We sell restraints to police, prison and security buyers, who now take chained handcuffs from us.
They ask for hinged handcuffs: two cuffs that fold flat, and that keep one wrist from being turned against the other.

1. Volume and price: 50,000 pairs a year, each with two keys on a ring, at a works cost of 14 euros or less.
2. Strength: 2,200 N along the length of the pair for 30 seconds, double locked, at any locking position, with no opening or lasting distortion. The police standard sets this.
3. Length unfolded and flat, with both cuffs closed: 240 mm at most, by the same standard.
4. Folding: through 180 degrees, within 5, to a pack no thicker than 30 mm for the belt pouch.
5. Mass: 450 g at most, with keys.
6. Wrists: an entry of at least 50 mm. Inside perimeter at least 200 mm at the first locking position and at most 165 mm at the last, by the standard. At least 20 positions.
7. Use: the officer closes a cuff by pressing it against the wrist. If it misses, the arm must swing right through and come round ready again.
8. Double lock: set with the key by no more than 20 N. The cuff then neither tightens nor opens.
9. Key: the universal handcuff key must fit. Barrel 3.7 mm, bore 2 mm, bit 3.7 mm long, 1.4 mm thick and reaching 4 mm from the axis, tail peg 1.8 mm. Both keyholes face the same way.
10. Environment: rain, sweat and years on a belt. Users accept regular oiling.
11. Maker: a general metalware firm with machining, presses, welding and assembly. Local suppliers cast, forge, mould, sinter, form wire, cold head, heat treat, plate and paint.

# The design

**What a pull does to a cuff**

1. *Load cases.* A lengthwise pull of 2,200 N splits between the ring's fixed arm and its swinging bow, about 1,100 N each. I also apply it across the ring, which is harder on the ratchet. The ring's centre lies 37 mm from the bow's pivot: 2,200 × 0.037 = 81 N m. At the teeth's working radius of 74.4 mm that is 1,090 N.

**A case and arm from flat plates**

2. *Layout.* Each cuff is a riveted stack: a 2 mm cheek, two 2.2 mm spacers and another 2 mm cheek. A cheek is lock cover and half of the fixed arm in one. A forged or cast frame would save rivets, but the bow's 4.4 mm slot would have to be milled into 100,000 of them a year. The price aim decides for blanked plates.

3. *Cheeks.* The arm is 11.5 mm wide, and its middle stands 41.75 mm off the line of pull. Two cheeks have a section modulus of 4 × 11.5² / 6 = 88 mm³, so 1,100 × 41.75 / 88 = 520 MPa if the arm's ends were free to turn. Soft C45 yields near 400 MPa. Soft 3 mm cheeks would see 350 MPa, with little left over, and would add about 94 g (four plates of some 3,000 mm²): 484 g, over the limit. So the cheeks are 2 mm C45, hardened to 43 HRC, which yields near 1,200 MPa.

4. *Two hands.* Keyholes on the same side make the cheeks mirror images. The lock's inner pieces are common to both cuffs; the second set is turned over.

**Folding flat without twisting**

5. *Two hinge axes.* A cuff is 10.4 mm thick over its rivet heads. A single axis in mid-plane would let the cuffs collide long before 180 degrees. Two axes must stand more than 10.4 mm apart to fold parallel and less than 19.6 mm to fit the pouch. I take 16 mm.

6. *Three links.* One 28 mm wide leaf would need long pins. Evenly loaded, a 4 mm pin would see 2,200 × 28 / 8 / 6.3 = 1,220 MPa. Three separate 3.5 mm links run in 4.2 mm slots, each on short 4 x 8 mm dowels held by the fingers between the slots. The slot walls keep the links upright and so resist twist. One link could take the whole pull: 2,200 / (3.4 × 3.5) = 185 MPa beside its hole.

**An arm that misses, comes round and catches**

7. *Ratchet.* The bow's teeth lie on a 75 mm radius about its pivot, and the spacers are cut back to 75.5 mm, so the empty bow passes right through. The pitch of 2.2 degrees is a step of 2.9 mm. Twenty-one teeth on a four-tooth pawl give 21 + 4 − 1 = 24 positions.

8. *Finding the mouth.* The bow is 4.25 mm thick in a 4.4 mm gap. Its 13 mm boss lets the tip, some 70 mm away, rock by 0.15 / 13 × 70 = 0.8 mm each way. The tip tapers to 1.5 mm, which allows at least 1.3 mm. A 4 mm bow would rock 2.2 mm and strike the cheeks.

9. *Pawl.* A one-tooth pawl would be simpler but would carry 1,090 N on one tooth at every position. Four teeth share it at 18 of the 24. The holding flanks lean about 11 degrees, so that the shared load draws the pawl in. On the tooth nearest the pin, which holds alone in the last position, the load is near neutral, and spring and friction keep the mesh. Radial flanks would push it out, because the teeth pull above the pawl's pin.

10. *Guide.* A lengthwise pull draws the bow toward its pivot, off the pawl. A dent 0.8 mm high in each cheek therefore stands in a groove in the bow. The front dent leaves the groove in the six tightest positions; the rear one runs on as a 29 mm rib and still holds about 9 mm of the bow in the last.

**One key, two locks**

11. *Double lock.* The key's peg pushes a pin, and the pin slides a bar 3 mm until a lug stands 0.4 mm under the pawl's heel. A pin that blocked the pawl directly would save the bar, but the key's bit works at the far side of the case, some 37 mm off, and couldn't send it back.

12. *One spring.* A hairpin of 0.4 mm strip presses the pawl into the teeth with one leg, and with a vee in the other holds the bar in either of two notches. Two coil springs would each need a pocket.

13. *Key.* It turns on a post in the rear cheek and in a 4 mm keyhole throat. One way it returns the bar; the other way it presses the pawl's beak and frees the bow.

**Making 50,000 pairs**

- Cheeks and spacers, C45: pierced and blanked, hardened, blackened. Cheeks are dented in the press. Each spacer has half of the push pin's channel milled.
- Bow, C45: blanked, teeth broached in one stroke, grooves milled, tip ground, hardened. Teeth and grooves must be concentric with the pivot.
- Pawl, C45: fine-blanked with stock, eye drilled, teeth and lock faces broached, hardened. Sintering is cheaper, but one tooth may carry everything, and that calls for wrought steel.
- Lock bar: sintered, since its 2 mm spine is too slender to blank 4 mm thick.
- Links, C45: blanked, holes drilled.
- Spring: formed from annealed C67S spring strip, then hardened.
- Rivets and key post, stainless 304; push pin, C10C; pawl pin, 23MnB4: cold headed.
- Key, 42CrMo4: metal injection moulded, bore drilled. Ring: coiled stainless spring wire.
- Bought: six hardened ISO 8734 dowels a pair.

**Building up from the rivets**

1. Stake the key posts into the rear cheeks.
2. Stand all rivets head down in a nest; lay on the rear cheeks and first spacers.
3. Lay in the push pins, then the second spacers.
4. Drop in the links with their dowels.
5. Fit pawl pins, bars, pawls, springs and bows.
6. Close with the front cheeks, try the action, spin the rivets and oil.
7. Wind the keys onto their ring.

**Check against the brief**

- Volume and cost: not costed; a works costing against the 14 euros is due before release. Blanked plates, a sintered bar and headed pins serve the aim.
- 2,200 N: to be tested. I estimate up to 760 MPa in bow and arm at the first position, and 0.3 mm of lift from 1.15 mm of mesh.
- Length: met against 240 mm, 2 × (107 + 6.5) = 227 mm, and about 229 mm with the bows at their first position.
- Folding: met. The pack is 16 + 10.4 = 26.4 mm thick against 30, and the heads meet about 3 degrees past parallel, within the 5 allowed.
- Twist: resisted, but each link can tilt about 5 degrees in each slot, so some 10 degrees of play remain. To be tested. The buyers must still be asked how much they allow; for less, the slots must fit the links more closely.
- Mass: met, 390 g of 450.
- Entry: met against 50 mm, about 60 mm between the pivot's boss and the case (68 − 6.5, less a little at the open bow).
- Perimeter: to be tested. I estimate 232 mm at the first position and just under 165 mm at the last, which leaves no margin there. The bow's inner radius must shrink a little, for which the first position has room.
- Positions: met, 24 against 20.
- Swing-through: met, the teeth's 75 mm radius passes the spacers' 75.5 mm. Closing by a press on the wrist is to be tested.
- Double lock: not met while a fall may release it. About 7 N to set, to be tested. The heel can drop 0.4 mm, about 0.6 mm with pin play, of 1.15 mm of mesh.
- Keyholes on one side: met.
- Universal key: it fits the 4 mm throat, 2 mm keyway and 1.8 mm post, but release isn't shown. The key lifts the pawl only about 0.4 mm clear, 0.2 mm with pin play. The tolerances must be added up, and the mesh reduced if they use that up.
- Rain, sweat and wear over years on a belt: to be tested. Black oxide needs its oil.

Two weak spots stay open. At the first and last positions one tooth holds: pulled across the ring, the pawl's tooth root may see 1,200 MPa against a yield near 1,340 at 47 HRC, so a proof load of 1.5 times the rating would set it. The pawl's teeth need a thicker root; the 20 positions asked would allow a coarser pitch. 
I don't accept the other either: a fall of about 0.35 m onto the push pin's edge may release the double lock, and the cuff can then tighten on the wrist of a wearer who falls. Stiffened to the full 20 N allowed for setting, the detent would hold to only 0.35 × 20 / 7 = 1 m, about the height of a standing wearer's hands. So before release the locked bar needs a catch that only the key can lift, and a drop test from that height. Still to be worked out is how the key's bit lifts the catch before it reaches the bar's lug, and what springs it back. The model doesn't have this catch yet: only the spring's detent holds its bar.

design.py (build123d, millimetres) builds the pieces and their assembly, and ends with product, the parts list, where each made piece names the folder of its shop programs. Its other words: bodies: what moves as one, the first standing still; joins: how the copies of a body hold; joints: a tree, each at 0 in the pose drawn; holds_by: the pair that keeps a setting, or hand, or load; lifted: off the floor for this move; stops: copies that meet at the end of a range; followers: pushed along until they touch; springs: their two ends; order: each copy with the way it comes from, and how far; show: about six seconds of the product at work; beside: lies by the product; pushed: stays until it is moved on; bends: pressed aside as the other moves; in_place: wound, tied or threaded where it sits; yearly: how many are made in a year; spec: the ratings, loads, sizes and flows of such a product.

FILE: design.py
"""Hinged double-locking handcuffs with two keys.

The pieces of a cuff are drawn in the right cuff's frame: x along the hinge, y from the middle of the links
toward the bow's pivot, z = 0 halfway through the case. The left cuff is its mirror image.
"""
from math import cos, radians, sin, tan

from build123d import *


# Layers: cheek, two spacers, cheek
CHEEK_T, SPACER_T = 2, 2.2
EDGE_R, TUMBLE_R = 0.5, 0.4  # the cheeks' outer edges, and those of bow and links
BOW_T, LOCK_T = 4.25, 4  # the bow nearly fills the gap, so that it hardly rocks on its pivot; pawl and bar lie looser
GAP, FACE_Z = 2 * SPACER_T, SPACER_T + CHEEK_T
PLAY, PIVOT_FIT = 0.2, 0.1  # of pins and rivets in their holes, and of the pivot rivet, which must load both cheeks alike

# Lock case
CASE_W, CASE_Y, CASE_R = 48, 3, 4.5
FLARE_Y, FLARE_ANGLE, FLARE_R = 18, 16, 15
THROAT_R, NOSE_R = 68, 4.5
RIVETS = [(side * x, y) for x, y in ((20, 7.5), (24.4, 31.5)) for side in (-1, 1)]

# Fixed arm: two arcs that meet at its widest
PIVOT = Vector(0, 107)
ARM_W, ARM_X, ARM_Y = 11.5, 36, 72.5
ARM_TIP_R, ARM_ROOT_R, BOSS_R = 29, 35.5, 6.5
BLEND_R, THROAT_BLEND_R = 5, 20

# Bow. Its ratchet is concentric with the pivot; angles count from the cuff's centre line.
BOW_CENTRE, BOW_R, BAND_R = Vector(4, 70), 31, 64
TOOTH_R, TOOTH_H, TOOTH_FILLET, GULLET_R = 75, 2.7, 0.15, 0.55  # height to the root's corner, before it is rounded
TEETH, PITCH, HEEL_ANGLE = 21, 2.2, -23.2
LAND, UNDERCUT = 0.4, 0.42  # degrees; the undercut keeps a pull from lifting the pawl
TIP_R, TIP_ANGLE, TIP_SWEEP, RAMP_L = 3, 28, 155, 12
TIP_T, TAPER, TAPER_SKEW = 1.5, 10, 20  # both faces slope to the tip and toward the teeth, and lead the bow in between the cheeks
RIM_STOCK, RIM_R = 0.5, 0.6  # the blank's rim, from which the teeth are broached

# Guide: a dent in each cheek runs in a groove in the bow, and lets the bow carry its half of a pull
GUIDE_R, DENT_ANGLE = 70.8, -14
DENT_SPAN, DENT_W, DENT_H, DENT_DRAFT = 1.5, 2.4, 0.8, 5  # the span in degrees, between the centres of its round ends
RIB_END = 7  # in the rear cheek the dent runs on past the pawl's teeth as a rib, which holds the bow's heel at the last notch
GROOVE_W, GROOVE_H = 2.9, 1

# Hinge
LINK_PITCH, LINK_T, LINK_H, HINGE_Y = 12.2, 3.5, 7.6, 8
LINK_XS = (-LINK_PITCH, 0, LINK_PITCH)
SLOT_W, SLOT_END, SLOT_R, FINGER_R = 4.2, 14.7, 0.5, 0.8
HINGE_PIN_D, HINGE_PIN_L, HINGE_PIN_CHAMFER, POCKET_L = 4, 8, 0.4, 8.4

# Rivets and pins
HEAD_D, PIVOT_HEAD_D, HEAD_H, HEAD_RIM, PIN_EDGE = 5, 5.4, 1, 0.4, 0.3
RIVET_D, PIVOT_D, PIVOT_TAIL_D, JOURNAL_D = 2.6, 4, 3, 3.2
PAWL_PIN, PAWL_PIN_D, PAWL_PIN_CROWN = Vector(17, 29.8), 2.5, 0.6
POST, POST_D, POST_TIP_D, POST_L = Vector(-17.5, 26.8), 1.8, 1.3, 6
POST_TAIL_D, COLLAR_D, COLLAR_H, POST_HEAD_H = 2.2, 3.4, 0.3, 0.6
PUSH_Y, CHANNEL_D, PUSH_D = 23, 3, 2.6
PUSH_L, PUSH_HEAD_D, PUSH_HEAD_H = 5.8, 3.9, 1

# Key and keyhole: barrel, bore and bit are those of the universal handcuff key
BARREL_D, BORE_D, BIT_R, BIT_L, BIT_T = 3.7, 2, 4, 3.7, 1.4
BORE_L = 6.5
KEYHOLE_D, KEYWAY_W, KEYWAY_L = 5, 2, 5
KEY_THROAT_D = 4  # below its countersunk mouth the keyhole bears the barrel and spares the post
GRIP_D, GRIP_HOLE_D, GRIP_T, GRIP_EDGE = 17, 9.5, 2.4, 0.5
KEY_L, BARREL_X, PEG_BOSS_X, PEG_X, PEG_D = 33.5, 6.5, 10.7, 16.3, 1.8
RING_R, RING_WIRE, RING_PITCH, RING_TURNS = 10, 0.6, 0.62, 1.9

# Lock cavity in the spacers
TRACK_R, KEY_ROOM_R = TOOTH_R + 0.5, BIT_R + 0.45
BACK_Y, WALL_LEFT, WALL_RIGHT, CAVITY_R = 18.8, -18.8, 19.6, 0.6
RECESS_X, RECESS_Y = 20.8, 25.6  # room for the pawl's eye
LEDGE_X, LEDGE_Y = -11.2, 29  # the pawl rests here, its teeth clear of the bow's gullets

# Pawl
PAWL_TEETH, PAWL_ANGLE, BROW_ANGLE = 4, 1, -8  # the angle of the holding flank nearest to the eye
MESH, BACKLASH = 1.15, 0.12  # depth, and degrees
EYE_R, EYE_X, SEAT_Y, STUB_W, STUB_Y = 3.5, 13, 28, 1.8, 25.2
HEEL_X, HEEL_W, HEEL_Y = -12.5, 4.5, 24.7
BEAK_X, BEAK_H, LOCK_EDGE = -15.25, 1.6, 0.3

# Lock bar, drawn released. It is slender, to be light under a knock; its first lug stays in the bit's path and ends the key's turn.
STROKE, END_PLAY, SPINE_Y, LUG_Y = 3, 0.2, 20.9, 24.3
LUG_X, LUG_W, KEY_LUG_W, PAD_W, LUG_ROOT_R = -7, 2.6, 2.6, 2, 1
DETENT_X, DETENT_ANGLE, DETENT_LIP = 0, 44, 1.1

# Hairpin spring
STRIP_T, STRIP_W, LOOP_R, VEE_R, VEE_L = 0.4, 4, 1.6, 0.6, 1.5
SPRING_OPEN = 10  # the free loop stands so many degrees more open than it sits

MID_Z = FACE_Z + HEAD_H
ROOT_R = TOOTH_R - TOOTH_H
SEAT_X = HEEL_X + HEEL_W
LOOP = Vector(EYE_X - LOOP_R - STRIP_T, SEAT_Y - LOOP_R - STRIP_T)
VEE_BEND_R = VEE_R + STRIP_T / 2
VEE_HALF = 2 * VEE_BEND_R * sin(radians(DETENT_ANGLE)) + VEE_L * cos(radians(DETENT_ANGLE))
VEE_DEPTH = 2 * VEE_BEND_R * (1 - cos(radians(DETENT_ANGLE))) + VEE_L * sin(radians(DETENT_ANGLE))
VEE_Y = LOOP.Y - LOOP_R - STRIP_T - VEE_DEPTH


def swung(radius, angle):
    """A point at this radius from the bow's pivot, so many degrees from the centre line."""
    return PIVOT + Vector(0, -radius).rotate(Axis.Z, angle)


def flare_x(y):
    return CASE_W / 2 + (y - FLARE_Y) * tan(radians(FLARE_ANGLE))


def corners(sketch, *points):
    """The sketch's corners that lie nearest to these points."""
    return [sketch.vertices().sort_by_distance(point)[0] for point in points]


def rims(plate):
    """The outer edges of both faces of a flat piece."""
    return [edge for face in plate.faces().filter_by(Plane.XY) for edge in face.outer_wire().edges()]


def ratchet(count, angle, tip_r, way):
    """Corners of a row of teeth, three a tooth: root, tip and end of the land, and a last root.

    The first holding flank is at this angle. way is 1 for the bow's teeth and -1 for the pawl's, which face them.
    """
    tooth = ((TOOTH_H, UNDERCUT), (0, 0), (0, LAND))
    return [swung(tip_r - way * depth, angle + way * (k * PITCH + step)) for k in range(count + 1) for depth, step in tooth][:-2]


def case_outline(inner_r):
    """The lock case with its link slots, cut back to this radius from the pivot."""
    top = PIVOT.Y - BAND_R + ARM_W / 2
    with BuildSketch() as case:
        half = [(CASE_W / 2, CASE_Y), (CASE_W / 2, FLARE_Y), (flare_x(top), top)]
        Polygon(*half, *[(-x, y) for x, y in reversed(half)], align=None)
        fillet(case.vertices().group_by(Axis.Y)[1], FLARE_R)
        fillet(case.vertices().group_by(Axis.Y)[0], CASE_R)
        with Locations(PIVOT):
            Circle(inner_r, mode=Mode.SUBTRACT)
        with Locations(*[(x, 0) for x in LINK_XS]):
            Rectangle(SLOT_W, 2 * SLOT_END, mode=Mode.SUBTRACT)
        for y, radius in ((CASE_Y, FINGER_R), (SLOT_END, SLOT_R)):
            fillet(corners(case, *[(x + side * SLOT_W / 2, y) for x in LINK_XS for side in (-1, 1)]), radius)
    return case.sketch


def cheek_outline(front):
    tip, root = Vector(ARM_X - ARM_TIP_R, ARM_Y), Vector(ARM_X - ARM_ROOT_R, ARM_Y)
    sweep = Vector(1, 0).get_angle(PIVOT - tip)
    with BuildSketch() as cheek:
        add(case_outline(THROAT_R))
        fillet(cheek.vertices().sort_by(Axis.X)[0], NOSE_R)
        with BuildLine():
            for offset in (0, ARM_W):
                CenterArc(tip, ARM_TIP_R + offset, 0, sweep)
                CenterArc(root, ARM_ROOT_R + offset, 0, -90)
            Line(*[tip + Vector(ARM_TIP_R + offset, 0).rotate(Axis.Z, sweep) for offset in (0, ARM_W)])
            Line(*[root - (0, ARM_ROOT_R + offset) for offset in (0, ARM_W)])
        make_face()
        with Locations(PIVOT):
            Circle(BOSS_R)
        fillet(corners(cheek, PIVOT + (BOSS_R, BOSS_R), PIVOT + (BOSS_R / 2, -BOSS_R), RIVETS[-1]), BLEND_R)
        fillet(corners(cheek, swung(THROAT_R, -DENT_ANGLE)), THROAT_BLEND_R)
        with Locations(PIVOT):
            Circle(((PIVOT_TAIL_D if front else PIVOT_D) + PIVOT_FIT) / 2, mode=Mode.SUBTRACT)
        with Locations(PAWL_PIN):
            Circle((PAWL_PIN_D + PLAY) / 2, mode=Mode.SUBTRACT)
        with Locations(*RIVETS):
            Circle((RIVET_D + PLAY) / 2, mode=Mode.SUBTRACT)
        with Locations(POST):
            Circle((KEY_THROAT_D if front else POST_TAIL_D + PLAY) / 2, mode=Mode.SUBTRACT)
        if front:
            with Locations(POST + (0, KEYWAY_L / 2)):
                SlotOverall(KEYWAY_L, KEYWAY_W, rotation=90, mode=Mode.SUBTRACT)
    return cheek.sketch


def dent(front, z):
    """The guide's bump, standing inward from height z; the pit in the cheek's outer face has the same shape."""
    start, end = DENT_ANGLE - DENT_SPAN / 2, DENT_ANGLE + DENT_SPAN / 2 if front else RIB_END
    with BuildPart() as bump:
        with BuildSketch(Plane.XY.offset(z)):
            with BuildLine(mode=Mode.PRIVATE):
                path = ThreePointArc(*[swung(GUIDE_R, angle) for angle in (start, DENT_ANGLE, end)])
            SlotArc(path, DENT_W)
        extrude(amount=DENT_H, dir=(0, 0, -1 if front else 1), taper=DENT_DRAFT)
    return bump.part


def make_cheek(front, left):
    """Lock cover and fixed arm, its outer edge rounded. The dent stands into the bow's groove."""
    out = 1 if front else -1
    with BuildPart() as cheek:
        with BuildSketch(Plane.XY.offset(out * SPACER_T)):
            add(cheek_outline(front))
        extrude(amount=out * CHEEK_T)
        fillet(cheek.faces().sort_by(Axis.Z, reverse=front)[0].outer_wire().edges(), EDGE_R)
        add(dent(front, out * SPACER_T))
        add(dent(front, out * FACE_Z), mode=Mode.SUBTRACT)
        if front:
            with Locations(POST + (0, 0, FACE_Z)):
                CounterSinkHole(KEY_THROAT_D / 2, KEYHOLE_D / 2, counter_sink_angle=90)
        if left:
            mirror(about=Plane.XZ, mode=Mode.REPLACE)
    return cheek.part


def make_front_cheek_right():
    return make_cheek(front=True, left=False)


def make_front_cheek_left():
    return make_cheek(front=True, left=True)


def make_rear_cheek_right():
    return make_cheek(front=False, left=False)


def make_rear_cheek_left():
    return make_cheek(front=False, left=True)


def spacer_outline():
    with BuildSketch() as spacer:
        add(case_outline(TRACK_R))
        with Locations(*[(x, HINGE_Y) for x in LINK_XS]):
            RectangleRounded(POCKET_L, HINGE_PIN_D + PLAY, PIN_EDGE, mode=Mode.SUBTRACT)
        with BuildSketch(mode=Mode.PRIVATE) as cavity:
            Polygon((WALL_LEFT, BACK_Y), (WALL_RIGHT, BACK_Y), (WALL_RIGHT, RECESS_Y), (RECESS_X, RECESS_Y + RECESS_X - WALL_RIGHT),
                    (RECESS_X, ARM_Y), (LEDGE_X, ARM_Y), (LEDGE_X, LEDGE_Y), (WALL_LEFT, LEDGE_Y), align=None)
            with Locations(POST):
                Circle(KEY_ROOM_R)
        add(cavity.sketch, mode=Mode.SUBTRACT)
        fillet([v for v in spacer.vertices() if v.Y > LEDGE_Y - PLAY or v.Y > BACK_Y - PLAY and WALL_LEFT - PLAY < v.X < RECESS_X + PLAY], CAVITY_R)
        with Locations(*RIVETS):
            Circle((RIVET_D + PLAY) / 2, mode=Mode.SUBTRACT)
    return spacer.sketch


def make_spacer(side):
    """One of the two plates that wall the lock in. Each has half of the push pin's channel."""
    with BuildPart() as spacer:
        with BuildSketch():
            add(spacer_outline())
        extrude(amount=side * SPACER_T)
        with BuildSketch(Plane.YZ):
            with Locations((PUSH_Y, 0)):
                Circle(CHANNEL_D / 2)
        extrude(amount=CASE_W, mode=Mode.SUBTRACT)
    return spacer.part


def make_spacer_a():
    return make_spacer(-1)


def make_spacer_b():
    return make_spacer(1)


def bow_outline():
    """The bow as it is blanked, with a plain rim where the teeth will be."""
    heel = HEEL_ANGLE - PITCH / 3
    with BuildSketch() as bow:
        with Locations(BOW_CENTRE):
            Circle(BOW_R + ARM_W)
            Circle(BOW_R, mode=Mode.SUBTRACT)
        split(bisect_by=Plane.YZ, keep=Keep.BOTTOM)
        with Locations(PIVOT):
            Circle(ROOT_R, mode=Mode.INTERSECT)
            Circle(BOSS_R)
        with BuildLine():
            back = ThreePointArc(*[swung(BAND_R, angle) for angle in (heel, 0, TIP_ANGLE)])
            tip = JernArc(back @ 1, back % 1, TIP_R, -TIP_SWEEP)
            ramp = PolarLine(tip @ 1, RAMP_L, direction=tip % 1)
            rim = ThreePointArc(*[swung(TOOTH_R + RIM_STOCK, angle) for angle in (heel, 0)], ramp @ 1)
            Line(back @ 0, rim @ 0)
        make_face()
        fillet(corners(bow, rim @ 0, rim @ 1), RIM_R)
        fillet(corners(bow, swung(GUIDE_R, heel), PIVOT + (-BOSS_R, BOSS_R), PIVOT - (BOSS_R / 2, BOSS_R)), BLEND_R)
        fillet(corners(bow, swung(BAND_R, DENT_ANGLE)), THROAT_BLEND_R)
        with Locations(PIVOT):
            Circle((PIVOT_D + PLAY) / 2, mode=Mode.SUBTRACT)
    return bow.sketch


def broach_outline():
    """What the broach takes from the bow's rim. It runs out past the heel and past the leading tooth."""
    teeth = ratchet(TEETH + 1, HEEL_ANGLE - PITCH, TOOTH_R, 1)[2:-2]
    with BuildSketch() as broach:
        Polygon(*teeth, swung(TOOTH_R, HEEL_ANGLE + TEETH * PITCH), (CASE_W, 0), (-CASE_W, 0), align=None)
        fillet(corners(broach, *teeth[2::3], *teeth[3::3]), TOOTH_FILLET)
        fillet(corners(broach, *teeth[1::3]), GULLET_R)
    return broach.sketch


def taper_plane(side):
    """One sloping face of the bow's tip. Its x runs along the tip's edge, and its z points out of the metal."""
    along = Vector(0, side).rotate(Axis.Z, TIP_ANGLE - TAPER_SKEW)
    forward = Vector(1, 0).rotate(Axis.Z, TIP_ANGLE - TAPER_SKEW)
    origin = swung(BAND_R + TIP_R, TIP_ANGLE) + forward * TIP_R + (0, 0, side * TIP_T / 2)
    return Plane(origin, along, forward * tan(radians(TAPER)) + (0, 0, side))


def make_bow():
    """The swinging arm, with a guide groove in each face, so that it suits either cuff."""
    with BuildPart() as bow:
        with BuildSketch():
            add(bow_outline())
        extrude(amount=BOW_T / 2, both=True)
        fillet(rims(bow), TUMBLE_R)
        extrude(broach_outline(), amount=BOW_T, both=True, mode=Mode.SUBTRACT)
        for side in (-1, 1):
            with BuildSketch(Plane.XY.offset(side * BOW_T / 2)):
                with Locations(PIVOT):
                    Circle(GUIDE_R + GROOVE_W / 2)
                    Circle(GUIDE_R - GROOVE_W / 2, mode=Mode.SUBTRACT)
            extrude(amount=-side * GROOVE_H, mode=Mode.SUBTRACT)
            split(bisect_by=taper_plane(side), keep=Keep.BOTTOM)
    return bow.part


def pawl_outline():
    flank = PAWL_ANGLE - BACKLASH + UNDERCUT * MESH / TOOTH_H
    teeth = ratchet(PAWL_TEETH, flank, TOOTH_R - MESH, -1)[-2:0:-1]
    brow, throat = swung(TRACK_R, BROW_ANGLE), swung(TRACK_R, flank - UNDERCUT * (TRACK_R - TOOTH_R + MESH) / TOOTH_H)
    back = [(EYE_X + STUB_W, STUB_Y), (EYE_X, STUB_Y), (EYE_X, SEAT_Y), (SEAT_X, SEAT_Y), (SEAT_X, HEEL_Y), (HEEL_X, HEEL_Y),
            (HEEL_X, LEDGE_Y - BEAK_H), (BEAK_X, LEDGE_Y - BEAK_H), (BEAK_X, LEDGE_Y), (brow.X, LEDGE_Y), brow]
    with BuildSketch() as pawl:
        with BuildLine():
            eye = CenterArc(PAWL_PIN, EYE_R, -70, 170)
            Polyline(eye @ 0, *back, *teeth, throat)
            RadiusArc(throat, eye @ 1, -TRACK_R)
        make_face()
        fillet(corners(pawl, *back), LOCK_EDGE)
        fillet(corners(pawl, *teeth[::3], *teeth[1::3]), TOOTH_FILLET)
        fillet(corners(pawl, *teeth[2::3], throat), GULLET_R)
        with Locations(PAWL_PIN):
            Circle((JOURNAL_D + PLAY) / 2, mode=Mode.SUBTRACT)
    return pawl.sketch


def make_pawl():
    """Ratchet teeth, a beak that the key lifts, a heel that the lock bar blocks, and the spring's seat between heel and eye."""
    with BuildPart() as pawl:
        with BuildSketch():
            add(pawl_outline())
        extrude(amount=LOCK_T / 2, both=True)
    return pawl.part


def bar_outline():
    left, right = WALL_LEFT + STROKE, WALL_RIGHT - PUSH_HEAD_H - END_PLAY
    back = BACK_Y + PLAY / 4
    notch_y = VEE_Y - (VEE_R + STRIP_T) * (1 / cos(radians(DETENT_ANGLE)) - 1)
    crest_y, lip_y = [notch_y + run * tan(radians(DETENT_ANGLE)) for run in (STROKE / 2, DETENT_LIP)]
    half = [(STROKE / 2, notch_y), (STROKE / 2 + DETENT_LIP, lip_y), (STROKE / 2 + 2 * DETENT_LIP, SPINE_Y)]
    detent = [(DETENT_X + STROKE / 2 + x, y) for x, y in (*half[::-1], (0, crest_y), *[(-x, y) for x, y in half])]
    with BuildSketch() as bar:
        Polygon((left, back), (right, back), (right, LUG_Y), (right - PAD_W, LUG_Y), (right - PAD_W, SPINE_Y), *detent,
                (LUG_X + LUG_W, SPINE_Y), (LUG_X + LUG_W, LUG_Y), (LUG_X, LUG_Y), (LUG_X, SPINE_Y),
                (left + KEY_LUG_W, SPINE_Y), (left + KEY_LUG_W, LUG_Y), (left, LUG_Y), align=None)
        fillet(bar.vertices().filter_by_position(Axis.Y, SPINE_Y + PLAY, LUG_Y + PLAY), LOCK_EDGE)
        fillet(bar.vertices().filter_by_position(Axis.Y, SPINE_Y - PLAY, SPINE_Y + PLAY), LUG_ROOT_R)
        fillet(bar.vertices().group_by(Axis.Y)[0], CAVITY_R + PLAY)
    return bar.sketch


def make_lock_bar():
    """From the left: the lug that the key pushes and that ends the pawl's lift, the lug that blocks the pawl, two detent notches, the push pin's pad."""
    with BuildPart() as bar:
        with BuildSketch():
            add(bar_outline())
        extrude(amount=LOCK_T / 2, both=True)
    return bar.part


def make_lock_spring():
    """One leg lies in the pawl's seat; the vee of the other presses into a notch of the lock bar."""
    with BuildPart() as spring:
        with BuildSketch():
            with BuildLine():
                leg = Line((SEAT_X + LOCK_EDGE, SEAT_Y - STRIP_T / 2), (LOOP.X, SEAT_Y - STRIP_T / 2))
                loop = JernArc(leg @ 1, leg % 1, LOOP_R + STRIP_T / 2, -180)
                run = Line(loop @ 1, (DETENT_X + VEE_HALF, (loop @ 1).Y))
                for turn in (DETENT_ANGLE, -2 * DETENT_ANGLE):
                    bend = JernArc(run @ 1, run % 1, VEE_BEND_R, turn)
                    run = Line(bend @ 1, bend @ 1 + (bend % 1) * VEE_L)
            trace(line_width=STRIP_T)
        extrude(amount=STRIP_W / 2, both=True)
    return spring.part


def link_outline():
    with BuildSketch() as link:
        SlotCenterToCenter(2 * HINGE_Y, LINK_H)
        with Locations((-HINGE_Y, 0), (HINGE_Y, 0)):
            Circle((HINGE_PIN_D + PLAY) / 2, mode=Mode.SUBTRACT)
    return link.sketch


def make_link():
    with BuildPart() as link:
        with BuildSketch():
            add(link_outline())
        extrude(amount=LINK_T / 2, both=True)
        fillet(rims(link), TUMBLE_R)
    return link.part


def make_hinge_pin():
    """Hardened dowel pin ISO 8734, 4 x 8."""
    with BuildPart() as pin:
        Cylinder(HINGE_PIN_D / 2, HINGE_PIN_L, align=(Align.CENTER, Align.CENTER, Align.MIN))
        chamfer(pin.edges().filter_by(GeomType.CIRCLE), HINGE_PIN_CHAMFER)
    return pin.part


def shank(d, z0, z1):
    """A round length on the z axis."""
    return Pos(0, 0, (z0 + z1) / 2) * Cylinder(d / 2, abs(z1 - z0), mode=Mode.PRIVATE)


def dome(d, z, height, rim):
    """A domed head on the z axis, from z; a negative height turns it down."""
    with BuildPart() as head:
        with BuildSketch(Plane.XZ):
            with BuildLine():
                Polyline((0, z + height), (0, z), (d / 2, z), (d / 2, z + rim))
                TangentArc((0, z + height), (d / 2, z + rim), tangent=(1, 0))
            make_face()
        revolve(axis=Axis.Z)
    return head.part


def make_case_rivet():
    with BuildPart() as rivet:
        Cylinder(RIVET_D / 2, 2 * FACE_Z)
        for side in (-1, 1):
            add(dome(HEAD_D, side * FACE_Z, side * HEAD_H, side * HEAD_RIM))
    return rivet.part


def make_pivot_rivet():
    """The front cheek is riveted down on its shoulder, so that the bow stays free."""
    with BuildPart() as rivet:
        add(shank(PIVOT_D, -FACE_Z, SPACER_T))
        add(shank(PIVOT_TAIL_D, SPACER_T, FACE_Z))
        for side in (-1, 1):
            add(dome(PIVOT_HEAD_D, side * FACE_Z, side * HEAD_H, side * HEAD_RIM))
    return rivet.part

def make_pawl_pin():
    """Its journal is shut in between the cheeks, and its ends stand in their holes."""
    with BuildPart() as pin:
        Cylinder(JOURNAL_D / 2, GAP - PLAY)
        Cylinder(PAWL_PIN_D / 2, 2 * FACE_Z - PLAY)
        for side in (-1, 1):
            add(dome(PAWL_PIN_D, side * (FACE_Z - PLAY / 2), side * PAWL_PIN_CROWN, side * PLAY))
    return pin.part

def make_key_post():
    """The key's lower bearing, tapered so that the barrel bears only at its foot. Its tail is staked over the rear cheek."""
    with BuildPart() as post:
        with Locations((0, 0, COLLAR_H - SPACER_T)):
            Cone(POST_D / 2, POST_TIP_D / 2, POST_L - COLLAR_H, align=(Align.CENTER, Align.CENTER, Align.MIN))
        fillet(post.edges().sort_by(Axis.Z)[-1], POST_TIP_D / 3)
        add(shank(COLLAR_D, -SPACER_T, COLLAR_H - SPACER_T))
        add(shank(POST_TAIL_D, -FACE_Z, -SPACER_T))
        add(dome(COLLAR_D, -FACE_Z, -POST_HEAD_H, -PIN_EDGE))
    return post.part


def make_push_pin():
    """Sets the double lock; its head, inside the lock, keeps it captive."""
    with BuildPart() as pin:
        add(shank(PUSH_D, 0, PUSH_L))
        add(shank(PUSH_HEAD_D, -PUSH_HEAD_H, 0))
        ends = pin.edges().filter_by(GeomType.CIRCLE).sort_by(Axis.Z)
        fillet([ends[0], ends[-1]], PIN_EDGE)
    return pin.part


def key_blank():
    """The key before its barrel is drilled."""
    with BuildPart() as key:
        with BuildSketch():
            Circle(GRIP_D / 2)
            Circle(GRIP_HOLE_D / 2, mode=Mode.SUBTRACT)
        extrude(amount=GRIP_T / 2, both=True)
        fillet(key.edges().filter_by(GeomType.CIRCLE), GRIP_EDGE)
        with BuildSketch() as stem:
            for x0, x1, d in ((BARREL_X, KEY_L, BARREL_D), (-PEG_BOSS_X, -BARREL_X, BARREL_D), (-PEG_X, -PEG_BOSS_X, PEG_D)):
                with Locations((x0, 0)):
                    Rectangle(x1 - x0, d / 2, align=Align.MIN)
            fillet(corners(stem, (BARREL_X, BARREL_D), (-BARREL_X, BARREL_D)), BARREL_D / 2 - PIN_EDGE)
            fillet(corners(stem, (-PEG_BOSS_X, BARREL_D), (-PEG_X, PEG_D)), PIN_EDGE)
        revolve(axis=Axis.X)
        with BuildSketch(Plane.YZ.offset(KEY_L)):
            with Locations((BIT_R / 2, 0)):
                RectangleRounded(BIT_R, BIT_T, PIN_EDGE)
        extrude(amount=-BIT_L)
    return key.part


def make_key():
    with BuildPart() as key:
        add(key_blank())
        with BuildSketch(Plane.YZ.offset(KEY_L)):
            Circle(BORE_D / 2)
        extrude(amount=-BORE_L, mode=Mode.SUBTRACT)
    return key.part


def make_key_ring():
    with BuildPart() as ring:
        with BuildLine():
            coil = Helix(RING_PITCH, RING_TURNS * RING_PITCH, RING_R)
        with BuildSketch(Plane(coil @ 0, z_dir=coil % 0)):
            Circle(RING_WIRE / 2)
        sweep(is_frenet=True)
    return ring.part


if __name__ == "__main__":
    right = Pos(0, 0, MID_Z)
    left = right * Rot(180, 0, 0)
    cuffs = (right, left)

    def in_both(*points):
        return [Pos(x, side * y, MID_Z) for side in (1, -1) for x, y, *_ in points]

    def lying(x, y, z, heading, pitch, roll):
        return Pos(x, y, z) * Rot(0, 0, heading) * Rot(0, pitch, 0) * Rot(roll, 0, 0)

    spacer_a, spacer_b, bow, pawl, bar, spring = make_spacer_a(), make_spacer_b(), make_bow(), make_pawl(), make_lock_bar(), make_lock_spring()
    link, hinge_pin, case_rivet, pivot_rivet = make_link(), make_hinge_pin(), make_case_rivet(), make_pivot_rivet()
    pawl_pin, post, push_pin, key = make_pawl_pin(), make_key_post(), make_push_pin(), make_key()
    assembly = Compound(children=[
        right * make_rear_cheek_right(),  # Rear cheek right-1
        right * make_rear_cheek_left(),  # Rear cheek left-1
        right * make_front_cheek_right(),  # Front cheek right-1
        right * make_front_cheek_left(),  # Front cheek left-1
        *[cuff * spacer_a for cuff in cuffs],  # Spacer A
        *[cuff * spacer_b for cuff in cuffs],  # Spacer B
        *[cuff * bow for cuff in cuffs],  # Bow
        *[cuff * pawl for cuff in cuffs],  # Pawl
        *[cuff * bar for cuff in cuffs],  # Lock bar
        *[cuff * spring for cuff in cuffs],  # Lock spring
        *[cuff * Pos(WALL_RIGHT, PUSH_Y) * Rot(0, 90, 0) * push_pin for cuff in cuffs],  # Push pin
        *[place * case_rivet for place in in_both(*RIVETS)],  # Case rivet
        *[place * pivot_rivet for place in in_both(PIVOT)],  # Pivot rivet
        *[place * pawl_pin for place in in_both(PAWL_PIN)],  # Pawl pin
        *[place * post for place in in_both(POST)],  # Key post
        *[Plane.YZ.location * Pos(0, MID_Z, x) * link for x in LINK_XS],  # Link
        *[place * Rot(0, 90, 0) * hinge_pin for place in in_both(*[(x - HINGE_PIN_L / 2, HINGE_Y) for x in LINK_XS])],  # Hinge pin
        lying(-75, 10.1, 3.65, 42, 2, -18) * key,  # Key-1
        lying(-78.6, -9.1, 2.3, -54, 0, 8) * key,  # Key-2
        lying(-80.8, 0.5, 3.05, -1, 16, 6) * make_key_ring(),  # Key ring-1
    ])

BLACK, NICKEL, STAINLESS = "blackened steel", "nickel", "stainless steel"
FOLD, PAWL_LIFT, RATING = 119, 5.6, 2200
SIDES = ((1, "right", 1), (2, "left", -1))


def made(name, material, finish, **more):
    return {name: {"folder": name.lower().replace(" ", "_"), "material": material, "finish": finish, **more}}


def at(point, side):
    x, y, *_ = point
    return [x, side * y, MID_Z]


def rivets(n):
    return [f"Case rivet-{len(RIVETS) * (n - 1) + k + 1}" for k in range(len(RIVETS))]


def hinge_pins(n):
    return [f"Hinge pin-{len(LINK_XS) * (n - 1) + k + 1}" for k in range(len(LINK_XS))]


def put(*copies):
    return {"put": list(copies), "from": [0, 0, 1], "travel": 15}


product = {
    "name": "Hinged handcuffs",
    "yearly": 50000,
    "pieces": {
        **made("Rear cheek right", "steel C45", BLACK),
        **made("Rear cheek left", "steel C45", BLACK),
        **made("Front cheek right", "steel C45", BLACK),
        **made("Front cheek left", "steel C45", BLACK),
        **made("Spacer A", "steel C45", BLACK),
        **made("Spacer B", "steel C45", BLACK),
        **made("Bow", "steel C45", BLACK),
        **made("Pawl", "steel C45", BLACK),
        **made("Lock bar", "sintered steel", BLACK),
        **made("Lock spring", "spring steel C67S", BLACK, flexible=True),
        **made("Link", "steel C45", BLACK),
        **made("Push pin", "cold-heading steel C10C", NICKEL),
        **made("Case rivet", "stainless steel 304", STAINLESS, set=True),
        **made("Pivot rivet", "stainless steel 304", STAINLESS, set=True),
        **made("Pawl pin", "bolt steel 23MnB4", NICKEL),
        **made("Key post", "stainless steel 304", STAINLESS, set=True),
        **made("Key", "alloy steel 42CrMo4", BLACK),
        **made("Key ring", "stainless spring steel 301", STAINLESS),
        "Hinge pin": {"bought": f"hardened dowel pin ISO 8734 {HINGE_PIN_D} x {HINGE_PIN_L}", "material": "bearing steel 100Cr6", "finish": "steel"},
    },
    "bodies": {
        **{f"{hand} case": [f"Rear cheek {hand}-1", f"Front cheek {hand}-1", f"Spacer A-{n}", f"Spacer B-{n}", f"Pivot rivet-{n}",
                            f"Pawl pin-{n}", f"Key post-{n}", f"Lock spring-{n}", *rivets(n), *hinge_pins(n)] for n, hand, _ in SIDES},
        "links": ["Link-1", "Link-2", "Link-3"],  # three separate links on dowels that are free to turn
        **{f"{hand} {body}": [f"{piece}-{n}"] for n, hand, _ in SIDES
           for body, piece in (("bow", "Bow"), ("pawl", "Pawl"), ("bar", "Lock bar"), ("push pin", "Push pin"))},
    },
    "joins": [
        *[[rivet, f"Front cheek {hand}-1", "stake"] for n, hand, _ in SIDES for rivet in (*rivets(n), f"Pivot rivet-{n}")],
        *[[f"Key post-{n}", f"Rear cheek {hand}-1", "stake"] for n, hand, _ in SIDES],
        *[["Key ring-1", key_copy, "linked"] for key_copy in ("Key-1", "Key-2")],
    ],
    "joints": [
        {"name": "links", "type": "hinge", "on": "right case", "moves": "links", "at": at((0, HINGE_Y), 1), "axis": [-1, 0, 0],
         "range": [-FOLD, FOLD], "holds_by": "hand", "lifted": True},
        {"name": "fold", "type": "hinge", "on": "links", "moves": "left case", "at": at((0, HINGE_Y), -1), "axis": [-1, 0, 0],
         "range": [-FOLD, FOLD], "holds_by": "hand", "lifted": True},
        *[joint for n, hand, side in SIDES for joint in (
            # A bow goes all round forward only: backward the key must lift the pawl, and double locked it can't move
            {"name": f"{hand} bow", "type": "hinge", "on": f"{hand} case", "moves": f"{hand} bow", "at": at(PIVOT, side),
             "axis": [0, 0, side], "holds_by": [f"Pawl-{n}", f"Bow-{n}"]},
            {"name": f"{hand} pawl", "type": "hinge", "on": f"{hand} case", "moves": f"{hand} pawl", "at": at(PAWL_PIN, side),
             "axis": [0, 0, side], "range": [0, PAWL_LIFT]},
            # A key in the keyhole is no joint here: turned one way it pushes the bar back, the other way it lifts the pawl
            {"name": f"{hand} double lock", "type": "slide", "on": f"{hand} case", "moves": f"{hand} bar", "at": at((0, PUSH_Y), side),
             "axis": [-1, 0, 0], "range": [-END_PLAY, STROKE], "holds_by": [f"Lock spring-{n}", f"Lock bar-{n}"]},
            {"name": f"{hand} push pin", "type": "slide", "on": f"{hand} case", "moves": f"{hand} push pin",
             "at": at((WALL_RIGHT, PUSH_Y), side), "axis": [-1, 0, 0], "range": [0, STROKE + END_PLAY]})],
    ],
    "stops": [stop for n, hand, side in SIDES for stop in (
        *[{"joint": "links" if side > 0 else "fold", "at": way * FOLD, "between": ["Link-2", f"{face} cheek {hand}-1"]}
          for way, face in ((1, "Front"), (-1, "Rear"))],
        {"joint": f"{hand} pawl", "at": 0, "between": [f"Pawl-{n}", f"Spacer A-{n}"]},
        {"joint": f"{hand} pawl", "at": PAWL_LIFT, "between": [f"Pawl-{n}", f"Lock bar-{n}"]},
        {"joint": f"{hand} double lock", "at": STROKE, "between": [f"Lock bar-{n}", f"Spacer A-{n}"]},
        {"joint": f"{hand} push pin", "at": 0, "between": [f"Push pin-{n}", f"Spacer A-{n}"]})],
    "followers": [follower for n, hand, _ in SIDES for follower in (
        {"joint": f"{hand} pawl", "between": [f"Pawl-{n}", f"Bow-{n}"], "toward": -1},
        {"joint": f"{hand} double lock", "between": [f"Lock bar-{n}", f"Push pin-{n}"], "pushed": True})],
    "bends": [[f"Lock spring-{n}", f"Lock bar-{n}"] for n, *_ in SIDES],
    # The pawl works the spring's first leg; the vee keeps its place in the case, and the lock bar slides under it
    "springs": [{"copy": f"Lock spring-{n}", "from": [f"{hand} pawl", at((SEAT_X + LOCK_EDGE, SEAT_Y), side)],
                 "to": [f"{hand} case", at((DETENT_X, VEE_Y), side)]} for n, hand, side in SIDES],
    "spec": {"size": [None, 2 * (PIVOT.Y + BOSS_R), 2 * MID_Z], "grams": 390,
             "loads": [{"on": "Pivot rivet-2", "newtons": RATING, "way": [0, -1, 0], "at": at(PIVOT, -1)},
                       {"joint": "right bow", "newton_metres": RATING * (PIVOT.Y - BOW_CENTRE.Y) / 1000}]},  # the rated pull, lengthwise and across
    "beside": ["Key-1", "Key-2", "Key ring-1"],
    # The rivets stand head down in a nest and pilot every plate; they are spun over last
    "order": [
        put(*rivets(1), *rivets(2), "Pivot rivet-1", "Pivot rivet-2"),
        *[step for n, hand, _ in SIDES for step in (
            {"group": f"{hand} base", "steps": [put(f"Rear cheek {hand}-1"), put(f"Key post-{n}")]}, put(f"@{hand} base"))],
        put("Spacer A-1", "Spacer B-2"), put("Push pin-1", "Push pin-2"), put("Spacer B-1", "Spacer A-2"),
        *[step for k in range(len(LINK_XS)) for step in (
            {"group": f"link {k + 1}", "steps": [put(f"Link-{k + 1}"), {"put": [hinge_pins(1)[k], hinge_pins(2)[k]], "from": [1, 0, 0], "travel": 10}]},
            put(f"@link {k + 1}"))],
        *[put(f"{piece}-1", f"{piece}-2") for piece in ("Pawl pin", "Lock bar", "Pawl", "Lock spring", "Bow")],
        put("Front cheek right-1", "Front cheek left-1"),
        {"group": "keys", "steps": [put("Key-2"), put("Key-1"), {"put": ["Key ring-1"], "in_place": "threaded"}]},
        put("@keys"),
    ],
    "show": [
        {"move": {"right bow": 360}, "seconds": 2.2},
        {"move": {"right bow": 360 + 5 * PITCH, "left bow": 5 * PITCH}, "seconds": 1},
        # The pins push the bars over the detent's crest; the spring draws them the last tenth home
        {"move": {"right push pin": STROKE + END_PLAY / 2, "left push pin": STROKE + END_PLAY / 2}, "seconds": 0.7},
        {"move": {"links": 90, "fold": 90}, "seconds": 1.8},
    ],
}
